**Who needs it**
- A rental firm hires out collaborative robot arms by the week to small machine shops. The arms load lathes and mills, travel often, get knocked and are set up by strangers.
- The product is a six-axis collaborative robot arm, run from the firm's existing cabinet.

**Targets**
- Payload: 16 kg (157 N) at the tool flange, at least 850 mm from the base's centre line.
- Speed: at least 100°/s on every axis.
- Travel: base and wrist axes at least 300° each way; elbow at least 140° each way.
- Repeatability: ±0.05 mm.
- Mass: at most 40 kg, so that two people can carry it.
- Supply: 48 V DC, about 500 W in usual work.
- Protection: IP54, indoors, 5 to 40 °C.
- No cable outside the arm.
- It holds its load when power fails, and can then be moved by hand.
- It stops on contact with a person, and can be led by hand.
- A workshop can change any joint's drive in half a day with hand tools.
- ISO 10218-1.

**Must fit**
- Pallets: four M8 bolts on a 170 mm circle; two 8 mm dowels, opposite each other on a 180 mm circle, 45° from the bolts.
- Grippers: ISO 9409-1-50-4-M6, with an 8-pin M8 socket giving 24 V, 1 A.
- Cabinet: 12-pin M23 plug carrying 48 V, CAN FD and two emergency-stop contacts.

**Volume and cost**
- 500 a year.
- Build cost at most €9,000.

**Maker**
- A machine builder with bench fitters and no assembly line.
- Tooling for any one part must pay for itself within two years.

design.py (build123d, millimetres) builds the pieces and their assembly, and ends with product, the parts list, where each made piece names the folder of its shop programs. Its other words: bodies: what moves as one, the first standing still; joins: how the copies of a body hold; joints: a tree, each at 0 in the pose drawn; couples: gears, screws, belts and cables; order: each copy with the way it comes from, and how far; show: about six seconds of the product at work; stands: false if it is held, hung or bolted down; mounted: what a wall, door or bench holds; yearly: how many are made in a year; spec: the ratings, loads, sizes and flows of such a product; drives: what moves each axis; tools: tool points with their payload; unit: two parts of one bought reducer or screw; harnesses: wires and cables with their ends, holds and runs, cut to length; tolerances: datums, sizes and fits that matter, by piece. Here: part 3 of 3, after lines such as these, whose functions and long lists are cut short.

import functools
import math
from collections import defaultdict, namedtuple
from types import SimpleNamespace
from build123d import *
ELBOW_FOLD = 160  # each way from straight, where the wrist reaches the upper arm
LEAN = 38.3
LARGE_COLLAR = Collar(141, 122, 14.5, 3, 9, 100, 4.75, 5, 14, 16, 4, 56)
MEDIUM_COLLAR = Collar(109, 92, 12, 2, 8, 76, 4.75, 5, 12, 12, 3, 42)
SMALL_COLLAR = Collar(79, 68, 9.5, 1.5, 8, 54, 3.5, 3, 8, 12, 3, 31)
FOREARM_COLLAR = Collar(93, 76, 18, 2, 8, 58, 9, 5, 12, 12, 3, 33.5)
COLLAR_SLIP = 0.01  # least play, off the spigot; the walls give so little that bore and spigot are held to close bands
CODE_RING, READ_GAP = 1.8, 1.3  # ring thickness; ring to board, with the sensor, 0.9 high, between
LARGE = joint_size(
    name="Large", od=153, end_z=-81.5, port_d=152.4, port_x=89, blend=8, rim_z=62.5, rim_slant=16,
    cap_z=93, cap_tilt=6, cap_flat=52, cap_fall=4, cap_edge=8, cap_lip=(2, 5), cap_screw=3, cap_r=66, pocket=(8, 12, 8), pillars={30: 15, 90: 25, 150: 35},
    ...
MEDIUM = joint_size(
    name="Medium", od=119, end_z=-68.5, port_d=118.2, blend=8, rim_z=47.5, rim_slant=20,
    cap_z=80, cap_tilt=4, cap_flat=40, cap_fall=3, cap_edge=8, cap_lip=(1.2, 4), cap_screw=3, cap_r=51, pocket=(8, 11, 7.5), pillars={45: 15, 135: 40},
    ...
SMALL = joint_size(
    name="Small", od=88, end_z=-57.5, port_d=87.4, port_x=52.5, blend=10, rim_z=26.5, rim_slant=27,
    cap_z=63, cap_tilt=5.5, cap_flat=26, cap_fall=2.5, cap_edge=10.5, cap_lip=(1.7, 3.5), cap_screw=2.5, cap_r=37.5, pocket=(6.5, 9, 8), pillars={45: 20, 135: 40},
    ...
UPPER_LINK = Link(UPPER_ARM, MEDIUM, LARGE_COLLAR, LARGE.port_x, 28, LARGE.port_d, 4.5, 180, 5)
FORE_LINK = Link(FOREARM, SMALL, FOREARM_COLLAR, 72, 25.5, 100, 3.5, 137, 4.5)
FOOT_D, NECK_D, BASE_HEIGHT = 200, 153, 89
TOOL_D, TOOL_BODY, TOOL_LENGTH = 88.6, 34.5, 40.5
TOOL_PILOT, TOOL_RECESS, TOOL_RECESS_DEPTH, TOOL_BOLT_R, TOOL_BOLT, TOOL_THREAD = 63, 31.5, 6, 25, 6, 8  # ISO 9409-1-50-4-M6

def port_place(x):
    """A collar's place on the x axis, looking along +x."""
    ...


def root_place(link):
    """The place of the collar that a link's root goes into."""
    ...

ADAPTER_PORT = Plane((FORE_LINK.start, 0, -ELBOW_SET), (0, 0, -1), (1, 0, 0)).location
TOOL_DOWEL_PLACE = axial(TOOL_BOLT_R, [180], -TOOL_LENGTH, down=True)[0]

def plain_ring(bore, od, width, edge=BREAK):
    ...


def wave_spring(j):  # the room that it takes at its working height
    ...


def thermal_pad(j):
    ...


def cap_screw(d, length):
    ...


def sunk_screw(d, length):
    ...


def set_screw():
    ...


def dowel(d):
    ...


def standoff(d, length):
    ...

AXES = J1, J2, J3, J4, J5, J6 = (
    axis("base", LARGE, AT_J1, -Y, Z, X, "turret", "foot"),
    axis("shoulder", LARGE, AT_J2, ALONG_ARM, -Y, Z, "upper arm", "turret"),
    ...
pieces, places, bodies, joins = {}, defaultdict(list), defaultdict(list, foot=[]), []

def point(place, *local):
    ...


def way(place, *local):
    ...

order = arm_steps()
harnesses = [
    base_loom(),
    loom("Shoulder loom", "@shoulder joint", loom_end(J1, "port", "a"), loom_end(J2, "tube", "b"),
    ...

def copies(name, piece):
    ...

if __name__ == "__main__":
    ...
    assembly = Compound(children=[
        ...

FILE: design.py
        *copies("Wrist motor encoder ring", plain_ring(*SMALL.motor_ring, CODE_RING)),  # Wrist motor encoder ring
        *copies("Wrist output encoder ring", plain_ring(*SMALL.output_ring, CODE_RING)),  # Wrist output encoder ring
        *copies("Wrist thermal pad", thermal_pad(SMALL)),  # Wrist thermal pad
        *copies("Wrist wave spring", wave_spring(SMALL)),  # Wrist wave spring
        *copies("Collar screw M3x8", cap_screw(3, 8)),  # Collar screw M3x8
        *copies("Collar screw M5x12", cap_screw(5, 12)),  # Collar screw M5x12
        *copies("Collar screw M5x14", cap_screw(5, 14)),  # Collar screw M5x14
        *copies("Dowel 3x8", dowel(3)),  # Dowel 3x8
        *copies("Dowel 4x8", dowel(4)),  # Dowel 4x8
        *copies("Retainer screw M3x6", sunk_screw(3, 6)),  # Retainer screw M3x6
        *copies("Screw M2.5x16", cap_screw(2.5, 16)),  # Screw M2.5x16
        *copies("Screw M2.5x35", cap_screw(2.5, 35)),  # Screw M2.5x35
        *copies("Screw M2.5x5", cap_screw(2.5, 5)),  # Screw M2.5x5
        *copies("Screw M2.5x6", cap_screw(2.5, 6)),  # Screw M2.5x6
        *copies("Screw M2.5x8", cap_screw(2.5, 8)),  # Screw M2.5x8
        *copies("Screw M3x22", cap_screw(3, 22)),  # Screw M3x22
        *copies("Screw M3x25", cap_screw(3, 25)),  # Screw M3x25
        *copies("Screw M3x35", cap_screw(3, 35)),  # Screw M3x35
        *copies("Screw M3x40", cap_screw(3, 40)),  # Screw M3x40
        *copies("Screw M3x45", cap_screw(3, 45)),  # Screw M3x45
        *copies("Screw M3x6", cap_screw(3, 6)),  # Screw M3x6
        *copies("Screw M3x8", cap_screw(3, 8)),  # Screw M3x8
        *copies("Screw M4x25", cap_screw(4, 25)),  # Screw M4x25
        *copies("Screw M4x35", cap_screw(4, 35)),  # Screw M4x35
        *copies("Screw M4x45", cap_screw(4, 45)),  # Screw M4x45
        *copies("Screw M4x5", cap_screw(4, 5)),  # Screw M4x5
        *copies("Screw M5x30", cap_screw(5, 30)),  # Screw M5x30
        *copies("Screw M5x40", cap_screw(5, 40)),  # Screw M5x40
        *copies("Screw M5x50", cap_screw(5, 50)),  # Screw M5x50
        *copies("Set screw M3x4", set_screw()),  # Set screw M3x4
        *copies("Standoff M2.5x10", standoff(2.5, 10)),  # Standoff M2.5x10
        *copies("Standoff M2.5x20", standoff(2.5, 20)),  # Standoff M2.5x20
        *copies("Standoff M2.5x40", standoff(2.5, 40)),  # Standoff M2.5x40
        *copies("Standoff M2.5x5", standoff(2.5, 5)),  # Standoff M2.5x5
        *copies("Standoff M3x10", standoff(3, 10)),  # Standoff M3x10
        *copies("Standoff M3x15", standoff(3, 15)),  # Standoff M3x15
        *copies("Standoff M3x25", standoff(3, 25)),  # Standoff M3x25
        *copies("Standoff M3x35", standoff(3, 35)),  # Standoff M3x35
        *copies("Standoff M3x40", standoff(3, 40)),  # Standoff M3x40
    ])


def hinge(a):
    """J1 and J2 carry their shells round their outputs; the others turn their outputs."""
    on, moves = (a.output, a.body) if a in (J1, J2) else (a.body, a.output)
    # No axis has a hard stop. The elbow too is rated a full turn each way, but its range here ends about where the folded arm meets itself;
    # the true limit depends on how the wrist stands, and is the controller's to keep
    straight = 90 + LEAN
    travel = [round(straight - ELBOW_FOLD, 1), round(straight + ELBOW_FOLD, 1)] if a is J3 else [-360, 360]
    return {"name": a.name, "type": "hinge", "on": on, "moves": moves, "at": point(a.at, 0, 0, (a.size.race_z + a.size.plate_z) / 2), "axis": way(a.at),
            "range": travel}


def fitted(d, band, at, z):
    return {"at": point(at, 0, 0, z), "d": round(d, 2), "size": band}


def collar_fit(c, at, band="H6"):
    return fitted(c.bore, band, at, c.line)


def spigot_fit(c, at, band="h6"):
    return fitted(c.bore - COLLAR_SLIP, band, at, c.line)


# Bands of the collars' bores and spigots, and of the ISO 9409-1 tool flange
close_fits = {
    "Base": [collar_fit(LARGE_COLLAR, Pos(0, 0, BASE_HEIGHT))],
    "Shoulder housing": [collar_fit(LARGE_COLLAR, port_place(LARGE.port_x), "H7")],
    "Upper arm": [spigot_fit(LARGE_COLLAR, root_place(UPPER_LINK), "h7")],
    "Elbow adapter": [collar_fit(MEDIUM_COLLAR, Pos(), "H7"), collar_fit(FOREARM_COLLAR, ADAPTER_PORT)],
    "Forearm": [spigot_fit(FOREARM_COLLAR, root_place(FORE_LINK), "h8")],
    "Wrist housing": [collar_fit(SMALL_COLLAR, port_place(SMALL.port_x))],
    "Tool end": [collar_fit(SMALL_COLLAR, Pos()), fitted(TOOL_PILOT, "h8", Pos(), -(TOOL_BODY + TOOL_LENGTH) / 2),
                 fitted(TOOL_RECESS, "H7", Pos(), TOOL_RECESS_DEPTH / 2 - TOOL_LENGTH),
                 fitted(TOOL_BOLT, "H7", TOOL_DOWEL_PLACE, -TOOL_RECESS_DEPTH / 2)],
    **{f"{j.name} output flange": [spigot_fit(j.collar, Pos(0, 0, j.shoulder_z))] for j in (LARGE, MEDIUM, SMALL)}}

product = {
    "name": "Six-axis collaborative arm, 16 kg",
    "yearly": 500,
    "pieces": pieces,
    "bodies": bodies,
    "joins": joins,
    "joints": [hinge(a) for a in AXES] + [
        {"name": a.rotor, "type": "hinge", "on": a.body, "moves": a.rotor, "at": point(a.at, 0, 0, a.size.stator_z), "axis": way(a.at)} for a in AXES],
    # The flexspline stands still in the shell, so the rotor makes one turn more than the gear's nominal ratio.
    "couples": [{"follows": a.rotor, "drive": a.name, "ratio": (a.size.ratio + 1) * (-1 if a in (J1, J2) else 1),
                 "between": [a.copy["cam"], a.copy["flexspline" if a in (J1, J2) else "spline"]], "unit": True} for a in AXES],
    "drives": [{"joint": a.name, "by": [a.copy["stator"], a.copy["rotor"]], "rated": a.size.rated, "peak": a.size.peak, "speed": a.size.speed, "brake": True}
               for a in AXES],
    "tools": [{"on": "Tool end-1", "at": point(J6.collar, 0, 0, -TOOL_LENGTH), "payload_kg": 16}],
    "harnesses": harnesses,
    "tolerances": {name: {"features": features} for name, features in close_fits.items()},
    "order": order,
    "stands": False,
    "mounted": ["Base-1"],
    "show": [{"move": {"shoulder": -65, "elbow": 35, "wrist 1": 15}, "seconds": 1.2},
             {"move": {"shoulder": -35, "elbow": 35, "wrist 1": 45, "wrist 3": 90}, "seconds": 0.8},
             {"move": {"base": 180, "wrist 2": 90, "wrist 3": 360}, "seconds": 1.6},
             {"move": {"shoulder": -80, "elbow": 70, "wrist 1": 35, "wrist 2": 0}, "seconds": 1},
             {"move": {"base": 0, "shoulder": 0, "elbow": 0, "wrist 1": 0, "wrist 3": 0}, "seconds": 2}],
    "spec": {"grams": 32500, "volts": 48, "watts": 500, "ip": 54, "mates": [["Tool end-1", "PCD 50"], ["Base-1", "PCD 170"]],
             "loads": [{"on": "Tool end-1", "newtons": 157, "way": [0, 0, -1], "at": point(J6.collar, 0, 0, -TOOL_LENGTH)}]},
}
